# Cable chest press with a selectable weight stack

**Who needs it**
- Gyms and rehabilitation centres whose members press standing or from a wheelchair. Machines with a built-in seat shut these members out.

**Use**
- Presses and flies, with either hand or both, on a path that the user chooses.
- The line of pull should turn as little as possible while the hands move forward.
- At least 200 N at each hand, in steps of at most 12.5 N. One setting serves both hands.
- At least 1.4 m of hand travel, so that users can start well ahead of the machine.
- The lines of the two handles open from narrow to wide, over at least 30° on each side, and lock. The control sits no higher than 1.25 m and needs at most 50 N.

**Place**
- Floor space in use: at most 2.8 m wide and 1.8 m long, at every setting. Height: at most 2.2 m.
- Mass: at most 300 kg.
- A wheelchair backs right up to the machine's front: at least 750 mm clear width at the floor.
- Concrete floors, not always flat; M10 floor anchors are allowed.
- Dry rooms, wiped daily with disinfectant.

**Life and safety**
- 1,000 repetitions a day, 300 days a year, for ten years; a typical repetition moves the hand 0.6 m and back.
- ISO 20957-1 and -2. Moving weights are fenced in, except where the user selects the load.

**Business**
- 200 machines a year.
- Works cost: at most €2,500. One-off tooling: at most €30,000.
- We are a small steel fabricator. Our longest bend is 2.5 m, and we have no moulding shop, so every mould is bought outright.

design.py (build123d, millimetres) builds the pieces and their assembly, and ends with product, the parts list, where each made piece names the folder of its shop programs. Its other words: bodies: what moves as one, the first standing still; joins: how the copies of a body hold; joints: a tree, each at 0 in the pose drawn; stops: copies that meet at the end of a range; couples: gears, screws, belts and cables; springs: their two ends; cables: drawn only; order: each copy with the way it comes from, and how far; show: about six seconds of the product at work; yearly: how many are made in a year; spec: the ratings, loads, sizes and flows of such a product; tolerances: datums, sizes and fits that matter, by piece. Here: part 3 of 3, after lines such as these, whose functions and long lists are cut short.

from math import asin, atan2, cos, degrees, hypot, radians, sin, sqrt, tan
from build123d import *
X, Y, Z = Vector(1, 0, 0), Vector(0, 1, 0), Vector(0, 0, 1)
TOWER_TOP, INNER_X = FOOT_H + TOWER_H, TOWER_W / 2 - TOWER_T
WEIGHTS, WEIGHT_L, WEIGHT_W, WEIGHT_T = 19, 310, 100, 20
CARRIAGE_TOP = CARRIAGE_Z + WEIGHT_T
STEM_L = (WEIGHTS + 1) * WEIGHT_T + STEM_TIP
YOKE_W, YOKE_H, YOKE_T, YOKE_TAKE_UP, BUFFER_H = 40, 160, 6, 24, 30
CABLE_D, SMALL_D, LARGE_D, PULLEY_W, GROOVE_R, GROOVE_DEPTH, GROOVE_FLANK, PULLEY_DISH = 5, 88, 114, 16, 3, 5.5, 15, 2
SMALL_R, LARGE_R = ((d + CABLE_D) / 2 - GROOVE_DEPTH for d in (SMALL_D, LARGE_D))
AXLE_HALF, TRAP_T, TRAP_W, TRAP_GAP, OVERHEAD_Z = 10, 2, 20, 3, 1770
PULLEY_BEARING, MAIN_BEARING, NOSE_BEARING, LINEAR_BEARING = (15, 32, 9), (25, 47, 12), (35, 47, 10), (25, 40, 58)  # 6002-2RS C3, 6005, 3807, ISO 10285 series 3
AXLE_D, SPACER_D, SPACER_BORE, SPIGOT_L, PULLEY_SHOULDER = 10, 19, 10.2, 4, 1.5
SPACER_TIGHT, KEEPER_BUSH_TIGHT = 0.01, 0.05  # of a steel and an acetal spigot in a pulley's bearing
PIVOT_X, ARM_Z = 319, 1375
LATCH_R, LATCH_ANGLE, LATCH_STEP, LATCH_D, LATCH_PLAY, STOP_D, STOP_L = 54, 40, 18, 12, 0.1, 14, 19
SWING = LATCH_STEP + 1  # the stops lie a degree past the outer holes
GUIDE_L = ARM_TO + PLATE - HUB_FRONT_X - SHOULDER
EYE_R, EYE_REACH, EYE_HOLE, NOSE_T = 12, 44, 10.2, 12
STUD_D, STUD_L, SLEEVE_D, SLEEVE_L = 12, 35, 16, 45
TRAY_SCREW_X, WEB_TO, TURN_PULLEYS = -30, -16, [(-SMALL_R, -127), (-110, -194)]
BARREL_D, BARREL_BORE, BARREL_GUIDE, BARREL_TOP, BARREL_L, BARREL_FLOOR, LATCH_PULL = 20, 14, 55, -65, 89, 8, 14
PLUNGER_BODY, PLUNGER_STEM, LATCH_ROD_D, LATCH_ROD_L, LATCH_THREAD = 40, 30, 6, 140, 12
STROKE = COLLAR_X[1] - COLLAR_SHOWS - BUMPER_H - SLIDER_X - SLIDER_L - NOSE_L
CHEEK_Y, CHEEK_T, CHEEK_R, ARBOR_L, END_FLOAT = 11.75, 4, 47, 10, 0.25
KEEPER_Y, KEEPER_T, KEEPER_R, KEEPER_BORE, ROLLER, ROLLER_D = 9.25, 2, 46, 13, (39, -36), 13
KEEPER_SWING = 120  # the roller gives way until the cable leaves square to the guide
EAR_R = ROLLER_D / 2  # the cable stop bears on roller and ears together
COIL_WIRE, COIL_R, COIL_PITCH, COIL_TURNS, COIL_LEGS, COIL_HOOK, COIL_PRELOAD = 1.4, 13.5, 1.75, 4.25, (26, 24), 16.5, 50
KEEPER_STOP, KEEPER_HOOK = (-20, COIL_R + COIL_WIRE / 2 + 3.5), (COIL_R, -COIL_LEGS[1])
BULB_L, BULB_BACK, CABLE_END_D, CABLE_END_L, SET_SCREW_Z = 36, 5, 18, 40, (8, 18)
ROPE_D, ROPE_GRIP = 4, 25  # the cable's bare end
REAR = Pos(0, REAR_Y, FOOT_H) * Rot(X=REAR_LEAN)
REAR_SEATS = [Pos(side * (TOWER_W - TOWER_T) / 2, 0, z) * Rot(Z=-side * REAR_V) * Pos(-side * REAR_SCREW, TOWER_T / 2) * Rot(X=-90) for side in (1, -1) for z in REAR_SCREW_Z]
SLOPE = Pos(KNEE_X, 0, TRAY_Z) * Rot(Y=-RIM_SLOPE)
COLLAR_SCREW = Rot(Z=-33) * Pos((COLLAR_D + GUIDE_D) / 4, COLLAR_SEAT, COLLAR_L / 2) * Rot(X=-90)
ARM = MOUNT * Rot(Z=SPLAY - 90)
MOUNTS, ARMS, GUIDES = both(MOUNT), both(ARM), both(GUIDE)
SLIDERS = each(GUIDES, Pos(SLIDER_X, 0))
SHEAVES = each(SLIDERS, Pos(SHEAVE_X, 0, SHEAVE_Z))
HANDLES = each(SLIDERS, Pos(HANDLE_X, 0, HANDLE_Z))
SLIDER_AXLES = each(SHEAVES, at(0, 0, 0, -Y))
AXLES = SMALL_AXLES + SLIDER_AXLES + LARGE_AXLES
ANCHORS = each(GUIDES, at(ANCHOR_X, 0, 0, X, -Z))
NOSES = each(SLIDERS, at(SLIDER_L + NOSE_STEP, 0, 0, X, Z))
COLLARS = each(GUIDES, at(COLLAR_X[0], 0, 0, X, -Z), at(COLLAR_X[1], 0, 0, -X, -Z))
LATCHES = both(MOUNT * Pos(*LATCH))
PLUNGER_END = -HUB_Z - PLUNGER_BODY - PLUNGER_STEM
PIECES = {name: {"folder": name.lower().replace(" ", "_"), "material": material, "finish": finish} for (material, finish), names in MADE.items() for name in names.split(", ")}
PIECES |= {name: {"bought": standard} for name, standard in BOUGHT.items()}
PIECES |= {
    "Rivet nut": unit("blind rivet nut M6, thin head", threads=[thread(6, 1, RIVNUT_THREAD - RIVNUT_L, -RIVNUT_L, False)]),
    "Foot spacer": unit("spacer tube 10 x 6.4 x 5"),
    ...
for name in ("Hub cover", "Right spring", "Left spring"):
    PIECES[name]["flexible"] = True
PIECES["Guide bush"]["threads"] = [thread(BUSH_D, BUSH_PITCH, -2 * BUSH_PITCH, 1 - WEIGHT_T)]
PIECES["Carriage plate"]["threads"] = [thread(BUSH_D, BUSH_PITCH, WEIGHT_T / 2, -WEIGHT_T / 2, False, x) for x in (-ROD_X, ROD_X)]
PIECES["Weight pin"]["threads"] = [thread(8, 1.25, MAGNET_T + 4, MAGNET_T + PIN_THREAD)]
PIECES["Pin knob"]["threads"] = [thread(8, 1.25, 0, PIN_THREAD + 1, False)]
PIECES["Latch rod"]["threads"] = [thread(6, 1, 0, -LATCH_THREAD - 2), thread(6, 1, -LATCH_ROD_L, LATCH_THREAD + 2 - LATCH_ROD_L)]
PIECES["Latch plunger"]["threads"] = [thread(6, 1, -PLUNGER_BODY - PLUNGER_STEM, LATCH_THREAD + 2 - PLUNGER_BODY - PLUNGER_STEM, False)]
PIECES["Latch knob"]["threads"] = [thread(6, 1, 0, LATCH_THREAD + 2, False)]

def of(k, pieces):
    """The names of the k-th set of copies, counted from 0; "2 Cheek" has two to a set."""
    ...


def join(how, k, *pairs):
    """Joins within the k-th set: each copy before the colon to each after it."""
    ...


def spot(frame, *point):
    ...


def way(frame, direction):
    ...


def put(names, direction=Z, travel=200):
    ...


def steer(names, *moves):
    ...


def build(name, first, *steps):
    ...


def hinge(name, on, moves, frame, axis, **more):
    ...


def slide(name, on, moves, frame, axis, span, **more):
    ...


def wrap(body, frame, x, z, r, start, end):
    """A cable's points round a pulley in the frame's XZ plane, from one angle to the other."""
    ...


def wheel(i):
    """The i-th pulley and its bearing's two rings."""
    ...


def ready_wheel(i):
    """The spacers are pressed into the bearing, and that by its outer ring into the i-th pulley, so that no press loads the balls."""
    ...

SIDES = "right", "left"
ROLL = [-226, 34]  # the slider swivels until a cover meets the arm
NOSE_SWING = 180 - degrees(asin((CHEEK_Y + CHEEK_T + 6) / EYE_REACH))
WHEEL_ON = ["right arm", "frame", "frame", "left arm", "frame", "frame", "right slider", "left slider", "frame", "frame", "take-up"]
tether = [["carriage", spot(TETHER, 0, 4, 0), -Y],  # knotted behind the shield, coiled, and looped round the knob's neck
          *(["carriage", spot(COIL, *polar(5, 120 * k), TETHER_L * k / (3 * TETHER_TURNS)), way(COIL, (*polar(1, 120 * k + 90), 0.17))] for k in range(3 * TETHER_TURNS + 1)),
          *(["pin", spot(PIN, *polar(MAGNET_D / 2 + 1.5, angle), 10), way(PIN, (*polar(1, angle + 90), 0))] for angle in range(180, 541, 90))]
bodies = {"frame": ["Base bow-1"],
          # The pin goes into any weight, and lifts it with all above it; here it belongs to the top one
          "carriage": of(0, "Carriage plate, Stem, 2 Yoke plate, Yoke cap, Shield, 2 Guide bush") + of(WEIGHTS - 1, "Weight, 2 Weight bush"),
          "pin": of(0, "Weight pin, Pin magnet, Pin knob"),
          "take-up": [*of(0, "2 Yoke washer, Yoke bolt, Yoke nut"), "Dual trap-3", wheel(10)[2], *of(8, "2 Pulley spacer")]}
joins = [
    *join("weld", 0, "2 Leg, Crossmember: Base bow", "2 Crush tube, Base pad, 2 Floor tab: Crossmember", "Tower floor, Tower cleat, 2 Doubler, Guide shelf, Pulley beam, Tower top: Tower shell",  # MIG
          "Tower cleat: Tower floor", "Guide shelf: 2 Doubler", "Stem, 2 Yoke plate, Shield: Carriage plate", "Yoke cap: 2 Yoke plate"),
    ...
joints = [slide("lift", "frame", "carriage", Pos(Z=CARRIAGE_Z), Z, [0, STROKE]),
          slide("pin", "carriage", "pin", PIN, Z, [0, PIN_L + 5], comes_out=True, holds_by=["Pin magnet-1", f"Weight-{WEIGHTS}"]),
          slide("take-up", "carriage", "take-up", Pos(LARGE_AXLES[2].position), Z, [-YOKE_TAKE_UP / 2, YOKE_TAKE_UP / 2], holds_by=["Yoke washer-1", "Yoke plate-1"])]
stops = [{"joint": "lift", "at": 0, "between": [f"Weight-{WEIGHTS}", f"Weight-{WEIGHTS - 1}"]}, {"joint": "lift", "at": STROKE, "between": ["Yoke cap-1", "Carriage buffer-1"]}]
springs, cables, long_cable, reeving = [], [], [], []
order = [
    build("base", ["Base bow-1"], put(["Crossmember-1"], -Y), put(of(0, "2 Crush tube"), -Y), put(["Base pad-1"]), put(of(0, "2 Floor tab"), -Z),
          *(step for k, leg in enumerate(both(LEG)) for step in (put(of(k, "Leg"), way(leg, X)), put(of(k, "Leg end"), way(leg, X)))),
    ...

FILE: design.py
for k, (name, side) in enumerate(zip(SIDES, (1, -1))):
    arm, guide, slider, keeper, handle, latch, anchor, nose = (f"{name} {body}" for body in ("arm", "guide", "slider", "keeper", "handle", "latch", "anchor", "nose"))
    one = lambda piece: f"{piece}-{k + 1}"
    along, outward, across = way(ARMS[k], X), way(ARMS[k], side * Y), way(SLIDER_AXLES[k], Z)
    shell, tray = f"{name.title()} shell-1", f"{name.title()} tray-1"
    cups, bumpers, washers, collars = of(k, "3 Bearing cup, Blind cup"), of(k, "2 Slider bumper"), of(k, "4 Guide washer"), of(k, "2 Collar")
    cup_plates = of(k, "Hub plate, Latch plate, End plate, Hub front")
    inner, outer = (of(k, f"3 Main bearing {ring}") + of(6 + k, f"Main bearing {ring}") + of(8 + k, f"Main bearing {ring}") for ring in ("inner", "outer"))
    cheeks, plates, bushes, arbors, dishes, rings = (of(k, f"2 {piece}") for piece in ("Cheek", "Keeper plate", "Keeper bush", "Spring arbor", "Slider cover", "Handle ring"))
    bodies |= {
        arm: of(k, "Arm tube, Hub plate, Latch plate, Hub front, Hub lug, End plate, 6 Hub pin, Hub cover, Arm cap, 2 Cap insert, 2 Cap screw") + cups + outer[:4]
        + of(3 * k, "2 Pulley spacer, Small trap, Pulley bolt, Pulley bearing inner"),
        guide: of(k, "Slider guide, 2 Collar screw") + collars + bumpers + washers + inner[2:],
        anchor: of(k, "Anchor bracket, Anchor stud, Cable cover, Stud nut") + outer[4:],
        slider: of(k, "Slider tube, 2 Linear bearing, Bore circlip, Nose bearing inner, Nose spacer, Nose circlip, Pulley axle, Right spring, Left spring, 2 Keeper stop, 2 Axle screw")
        + cheeks + bushes + arbors + dishes + wheel(6 + k)[2:],
        nose: of(k, "Nose bracket, Nose bearing outer, Nose stud, Nose nut"),
        keeper: of(k, "Roller, Roller axle, 2 Roller screw") + plates,
        # Hook, rings and straps swing freely in each other, and are one body here
        handle: of(k, "Cable stop, Cable end, 4 Cable screw, Eye bolt, Snap hook, Hook gate, Hanger strap, Grip strap, Grip core, Grip") + rings,
        latch: of(k, "Latch plunger, Latch rod, Latch knob"),
    }
    joins += [
        *join("weld", k, "Leg end: Leg", "Bracket back, Upper journal: Bracket top", "Pivot back, Pivot web, Lower journal, Latch barrel: Pivot deck", "Pivot web: Pivot back",
              "Hub plate, Latch plate, Hub front, Hub lug, End plate: Arm tube", "Hub front: Latch plate", "2 Cheek: Slider tube"),
        *[[shell, part, "weld"] for part in of(k, "Pivot deck, Pivot back")],
        *[[cup, plate, "weld"] for cup, plate in zip(cups, cup_plates)],
        *[[ring, seat, "press"] for ring, seat in zip(outer, cups + of(k, "Anchor bracket"))],
        *join("clamp", k, "2 Collar: Slider guide"),
        *[[pin, plate, "press"] for i, plate in enumerate(of(k, "Hub plate, Latch plate")) for pin in of(2 * k + i, "3 Hub pin")],
        *[[bumper, collar, "press"] for bumper, collar in zip(bumpers, collars)],
        *join("press", k, "Nose bearing outer: Nose bracket", "Cable cover: Anchor stud", "Cable stop: Cable end", "Grip: Grip core"),
        *join("press", k, "2 Cap insert: Arm cap"),  # knurled, and melted in
        *join("snap", k, "Bore circlip, Nose circlip: Slider tube"),
        *join("glue", k, "Wear cover, Leg: Wear tape"),  # the tape's own acrylic adhesive, on degreased faces
        *join("glue", k, "Latch plunger, Latch knob: Latch rod", "Eye bolt: Cable end"),  # locking compound, as on all screws without a lock nut, which aren't listed
        *join("linked", k, "Eye bolt: Snap hook"), [one("Snap hook"), rings[0], "linked"],
        *join("tie", k, "2 Handle ring: Hanger strap", "Grip strap: Grip core"),  # the webbing runs through them, and is sewn to itself
        *join("sew", k, "Grip strap: Hanger strap"),
    ]
    joints += [
        slide(latch, "frame", latch, LATCHES[k], -Z, [0, LATCH_PULL]),
        hinge(f"{name} swing", "frame", arm, MOUNTS[k], side * Z, range=[-SWING, SWING], after={latch: LATCH_PULL}, holds_by=of(k, "Latch plunger, Latch plate")),
        hinge(f"{name} roll", arm, guide, GUIDES[k], side * X, range=ROLL, holds_by="hand"),
        hinge(anchor, guide, anchor, ANCHORS[k], Z, holds_by="load"),
        slide(slider, guide, slider, SLIDERS[k], X, [0, STROKE], holds_by="hand"),
        hinge(nose, slider, nose, NOSES[k], Z, range=[-NOSE_SWING, NOSE_SWING], holds_by="load"),
        hinge(keeper, slider, keeper, SHEAVES[k], Y, range=[0, KEEPER_SWING]),
        # The handle hangs on its cable and goes any way, while slider and keeper swing after it; here it runs straight
        slide(f"{name} press", slider, handle, HANDLES[k], X, [0, STROKE], holds_by="hand"),
    ]
    stops += [{"joint": joint, "at": value, "between": between} for joint, value, between in (
        (latch, 0, of(k, "Latch plunger, Latch plate")), (latch, LATCH_PULL, of(k, "Latch plunger, Latch barrel")),
        *((f"{name} swing", angle, of(k, "Latch plate, Stop collar")) for angle in (-SWING, SWING)),
        *((keeper, angle, [plates[0], of(k, "2 Keeper stop")[0]]) for angle in (0, KEEPER_SWING)),
        (slider, 0, [one("Slider tube"), bumpers[0]]), (slider, STROKE, [one("Slider tube"), bumpers[1]]), (f"{name} press", 0, [one("Cable stop"), plates[0]]))]
    springs += [{"copy": one("Latch spring"), "from": ["frame", spot(LATCHES[k], 0, 0, PLUNGER_END - LATCH_PULL)], "to": [latch, spot(LATCHES[k], 0, 0, PLUNGER_END + PLUNGER_STEM)]},
                *({"copy": one(piece), "from": [slider, spot(SLIDER_AXLES[k], KEEPER_STOP[0], COIL_R, face * (CHEEK_Y + CHEEK_T + COIL_PITCH / 2))],
                   "to": [keeper, spot(SLIDER_AXLES[k], *KEEPER_HOOK, face * (KEEPER_Y + KEEPER_T / 2))]} for piece, face in (("Right spring", 1), ("Left spring", -1)))]
    cables += [{"d": CABLE_D, "finish": "black rubber", "through": [
        [anchor, spot(ANCHORS[k], EYE_REACH, 0, -STUD_L), -along], *wrap(slider, SHEAVES[k], 0, 0, SMALL_R, 90, 295),
        [keeper, spot(HANDLES[k], -EAR_R, 0, 0), along], [handle, spot(HANDLES[k], BULB_BACK + ROPE_GRIP, 0, 0), along]]}]
    plane, dip = Pos(Z=ARM_Z) * Rot(Z=180 * k), degrees(atan2(TURN_PULLEYS[0][1] - TURN_PULLEYS[1][1], TURN_PULLEYS[0][0] - TURN_PULLEYS[1][0])) - 90
    half = [[nose, spot(NOSES[k], EYE_REACH, 0, -30), -along], [slider, spot(NOSES[k], EYE_REACH, 0, -40), -along], *wrap(arm, ARMS[k], SMALL_R, 0, SMALL_R, 90, 180),
            *wrap("frame", plane, PIVOT_X + TURN_PULLEYS[0][0], TURN_PULLEYS[0][1], SMALL_R, 0, dip), *wrap("frame", plane, PIVOT_X + TURN_PULLEYS[1][0], TURN_PULLEYS[1][1], SMALL_R, dip, -180),
            *wrap("frame", plane, 2 * LARGE_R, OVERHEAD_Z - ARM_Z, LARGE_R, 0, 180), ["carriage", spot(plane, LARGE_R, 0, CARRIAGE_TOP + YOKE_H - ARM_Z), -Z],
            *wrap("take-up", plane, 0, CARRIAGE_TOP + YOKE_H / 2 - ARM_Z, LARGE_R, 0, -90)]
    long_cable += [[body, point, -heading] for body, point, heading in half[-2::-1]] if k else half
    order += [
        build(f"{name} pivot base", of(k, "Pivot deck"), put(of(k, "Lower journal")), put(of(k, "Latch barrel")), put(of(k, "Pivot back"), -Z), put(of(k, "Pivot web"), -Z), put([shell], -Z, 250),
              put(of(k, "Latch spring")), build(f"{name} plunger", of(k, "Latch plunger"), put(of(k, "Latch rod"), -Z, 30)), put([f"@{name} plunger"], Z, 250),
              put(of(k, "Latch knob"), -Z), put(of(k, "Stop collar")), put(of(k, "Stop screw"))),
        put([f"@{name} pivot base"], side * X), steer(of(2 * k + 1, "4 Mount screw"), -side * 60 * X, 500 * Y),
        *(put([washer], Z, 700) for washer in of(k, "3 Pivot washer")[:2]),
        build(slider, of(k, "Slider tube"), put(cheeks, -Z), *(put([bearing], -along) for bearing in of(k, "2 Linear bearing")[::-1]), put(of(k, "Bore circlip"), -along, 30),
              build(nose, of(k, "Nose bracket"), put(of(k, "Nose bearing inner, Nose bearing outer"), -along, 30)), put([f"@{nose}"], along, 50),
              put(of(k, "Nose spacer"), along, 30), put(of(k, "Nose circlip"), along, 30),
              ready_wheel(6 + k),
              build(keeper, [f"@wheel {7 + k}"], put(plates[:1], across, 40), put(plates[1:], -across, 40),
                    build(f"{name} roller", of(k, "Roller axle"), put(of(k, "Roller"), across, 30)), put([f"@{name} roller"], along, 40),
                    *(put([screw_name], face * across, 40) for screw_name, face in zip(of(k, "2 Roller screw"), (1, -1)))),
              put([f"@{keeper}"], along - Z, 150), put(of(k, "Pulley axle"), across, 70),
              *(put([part], face * across, 40) for i, face in enumerate((1, -1))
                for part in (of(k, "2 Keeper stop")[i], arbors[i], one(("Right spring", "Left spring")[i]), dishes[i], of(k, "2 Axle screw")[i]))),
        *(build(f"{name} collar {i + 1}", [collars[i]], put([of(k, "2 Collar screw")[i]], way(COLLARS[2 * k + i] * COLLAR_SCREW, Z), 30), put([bumpers[i]], face * along, 60)) for i, face in enumerate((1, -1))),
        build(anchor, of(k, "Anchor bracket"), put([inner[4], outer[4]], -along, 30)),
        # Each cup is welded into its plate and bored there; the four plates are then welded to the tube on mandrels that hold their seats in line
        *(build(f"{name} seat {i + 1}", [cup_plates[i]], put([cups[i]], heading, 30)) for i, heading in enumerate((Z, -Z, -along, along))),
        build(arm, of(k, "Arm tube"), put(of(k, "Hub lug"), -outward), *(put([f"@{name} seat {i}"], heading) for i, heading in ((2, -Z), (4, -outward), (1, Z), (3, along))),
              put([inner[0], outer[0]]), put([inner[1], outer[1]], -Z), steer([inner[2], outer[2]], -30 * along, 150 * Z), steer([inner[3], outer[3]], 30 * along, 150 * Z),
              put(of(2 * k, "3 Hub pin")), put(of(2 * k + 1, "3 Hub pin"), -Z),
              # Each of these is threaded on as the guide slides in from the arm's tip
              *(put([part], -outward) for part in (washers[0], f"@{name} collar 1", washers[3], washers[2])), steer([f"@{anchor}"], -5 * along, -200 * outward),
              *(put([part], -outward) for part in (washers[1], f"@{name} collar 2", f"@{slider}")), put(of(k, "Slider guide"), along, GUIDE_L + 50),
              build(f"{name} arm cap", of(k, "Arm cap"), put(of(k, "2 Cap insert"), -along, 40)), put([f"@{name} arm cap"], along), steer(of(k, "2 Cap screw"), -120 * along, 200 * Z)),
        put([f"@{arm}"], Z, 700), put(of(k, "3 Pivot washer")[2:], Z, 700),
        build(f"{name} bracket", of(k, "Bracket top"), put(of(k, "Upper journal")), put(of(k, "Bracket back"), -Z)), put([f"@{name} bracket"], Z, 700),
        steer(of(2 * k, "4 Mount screw"), -side * 60 * X, 500 * Y),
    ]
    reeving += [
        # The long cable's stud comes up through the bare journal; pulleys, traps and covers follow it
        steer(of(k, "Nose stud"), -30 * along, 700 * Z), steer(of(k, "Nose nut"), 20 * along, 700 * Z),
        ready_wheel(3 * k), put([f"@wheel {3 * k + 1}"], -along), put(of(3 * k, "Small trap"), -along), put(of(3 * k, "Pulley bolt"), -outward),
        *(step for i in (3 * k + 2, 3 * k + 1) for step in (
            ready_wheel(i), steer([f"@wheel {i + 1}"], side * 32 * X - 10 * Z, -300 * Z), put(of(i, "Small trap"), -Z), steer(of(i, "Pulley bolt"), 36 * Y, -200 * Z))),
        steer(of(k, "Hub cover"), -60 * along, 14 * outward, -200 * along),
        steer([tray], -5 * Z, 300 * Y), put(of(k, "3 Tray screw")[:2], -Z), put(of(k, "3 Tray screw")[2:], way(MOUNTS[k] * SLOPE, -Z)),
        put(of(k, "Stud nut"), -Z), steer(of(k, "Anchor stud"), -30 * along, -200 * Z), steer(of(k, "Cable cover"), -50 * along, -200 * Z),
        build(f"{name} straps", of(k, "Grip core"), put(of(k, "Grip"), along), put(rings), *({"put": [strap], "in_place": "threaded"} for strap in of(k, "Grip strap, Hanger strap"))),
        # The hook's gate swings inward, and is pushed aside here
        build(handle, of(k, "Snap hook, Hook gate"),
              *(steer([part], lead, way(HANDLES[k], 80 * Y)) | {"aside": {one("Hook gate"): 40 * Z}} for part, lead in ((one("Eye bolt"), 8 * along), (f"@{name} straps", 3 * (Z - along)))),
              put(of(k, "Cable end"), -along, 30), put(of(k, "4 Cable screw")[::2], Z, 30), put(of(k, "4 Cable screw")[1::2], -Z, 30), put(of(k, "Cable stop"), -along, 60)),
        put([f"@{handle}"], along, 1500),
    ]
for i, on in enumerate(WHEEL_ON):
    bodies[f"pulley {i + 1}"] = wheel(i)[:2]
    joints.append(hinge(f"pulley {i + 1}", on, f"pulley {i + 1}", AXLES[i], Z))
order += [
    put(of(0, "2 Stack bumper"), Y, 500),
    *(step for k in range(WEIGHTS) for step in (build(f"weight {k + 1}", of(k, "Weight"), put(of(k, "2 Weight bush"), Z, 30)), put([f"@weight {k + 1}"], Y, 500))),
    ready_wheel(10),
    build("carriage", ["Carriage plate-1"], put(["Stem-1"], -Z, 50), put(of(0, "2 Yoke plate")), put(["Yoke cap-1"]), put(["Shield-1"]), put(of(0, "2 Guide bush")),
          steer(["@wheel 11"], 8 * Z, 250 * X), steer(["Dual trap-3"], (LARGE_D + YOKE_H) / 4 * Z, 250 * X),
          put(of(0, "2 Yoke washer")), put(["Yoke nut-1"]), put(["Yoke bolt-1"], Y, 100)),
    steer(["@carriage"], STEM_L * Z, 500 * Y), put(of(0, "2 Weight guide"), Z, TOWER_TOP), put(of(0, "2 Guide tab"), Y, 500), steer(of(0, "4 Guide screw"), 30 * Z, 500 * Y),
    steer(["Carriage buffer-1"], -30 * Z, 500 * Y),
    *reeving,
    *(step for k in (0, 1) for step in (ready_wheel(8 + k), *(steer([part], 50 * Y, (2 * k - 1) * 20 * X, 500 * Y) for part in (
        f"@wheel {9 + k}", f"Dual trap-{k + 1}", f"Large trap-{k + 1}", f"Pulley bolt-{k + 7}")))),
    build("pin", ["Weight pin-1"], put(["Pin magnet-1"], -Y, 40), put(["Pin knob-1"], -Y, 40)), put(["@pin"], -Y, 1300),
    steer(["Rear cover-1"], 40 * Y, 150 * Z, 400 * Y), *(put(of(k, "3 Rear screw"), way(REAR * REAR_SEATS[3 * k], Z), 60) for k in (0, 1)),
    build("cap", ["Top cap-1"], put(of(0, "4 Cap clip"), -Z, 50)), put(["@cap"]),
]
repetition = [{"move": {"left slider": reach}, "seconds": 1.15} for reach in (0.55 * STROKE, 0)]

product = {
    "name": "Cable chest press",
    "yearly": 200,
    "pieces": PIECES,
    "bodies": bodies,
    "joins": joins,
    "joints": joints,
    "stops": stops,
    # Each hand draws its slider by its handle, and the stack rises by half the sum of the sliders' travels. Here one slider leads, and both go through their strokes together
    "couples": [{"follows": follows, "drive": drive, "ratio": 1, "cable": True}
                for drive, follows in (("left slider", "left press"), ("left slider", "lift"), ("lift", "right slider"), ("right slider", "right press"))],
    "springs": springs,
    "cables": [*cables, {"d": CABLE_D, "finish": "black rubber", "through": long_cable},
               {"d": 2.5, "finish": "black rubber", "through": tether}],
    "order": order,
    "tolerances": {"Pulley spacer": {"features": [{"at": [(PULLEY_BEARING[0] + SPACER_TIGHT) / 2, 0, (PULLEY_BEARING[2] - SPIGOT_L) / 2], "size": "js7"}]}},
    "show": [*repetition,
             *({"move": {f"{name} {joint}": value for name in SIDES}, "seconds": seconds} for joint, value, seconds in (("latch", LATCH_PULL, 0.3), ("swing", LATCH_STEP, 0.8), ("latch", 0, 0.3))),
             *repetition],
    # With the full stack, a handle takes a quarter of its weight in a press, and half in a fly; the long cable takes half
    "spec": {"size": [1985, 1500, 1915], "grams": 263000,
             "loads": [{"on": "Slider tube-1", "newtons": 235, "way": -Z}, {"on": "Slider tube-1", "newtons": 470, "way": way(ARM, -Y)},
                       {"on": "Nose bracket-1", "newtons": 470, "way": way(ARM, -X), "at": spot(NOSES[0], EYE_REACH, 0, NOSE_T)}]},
}
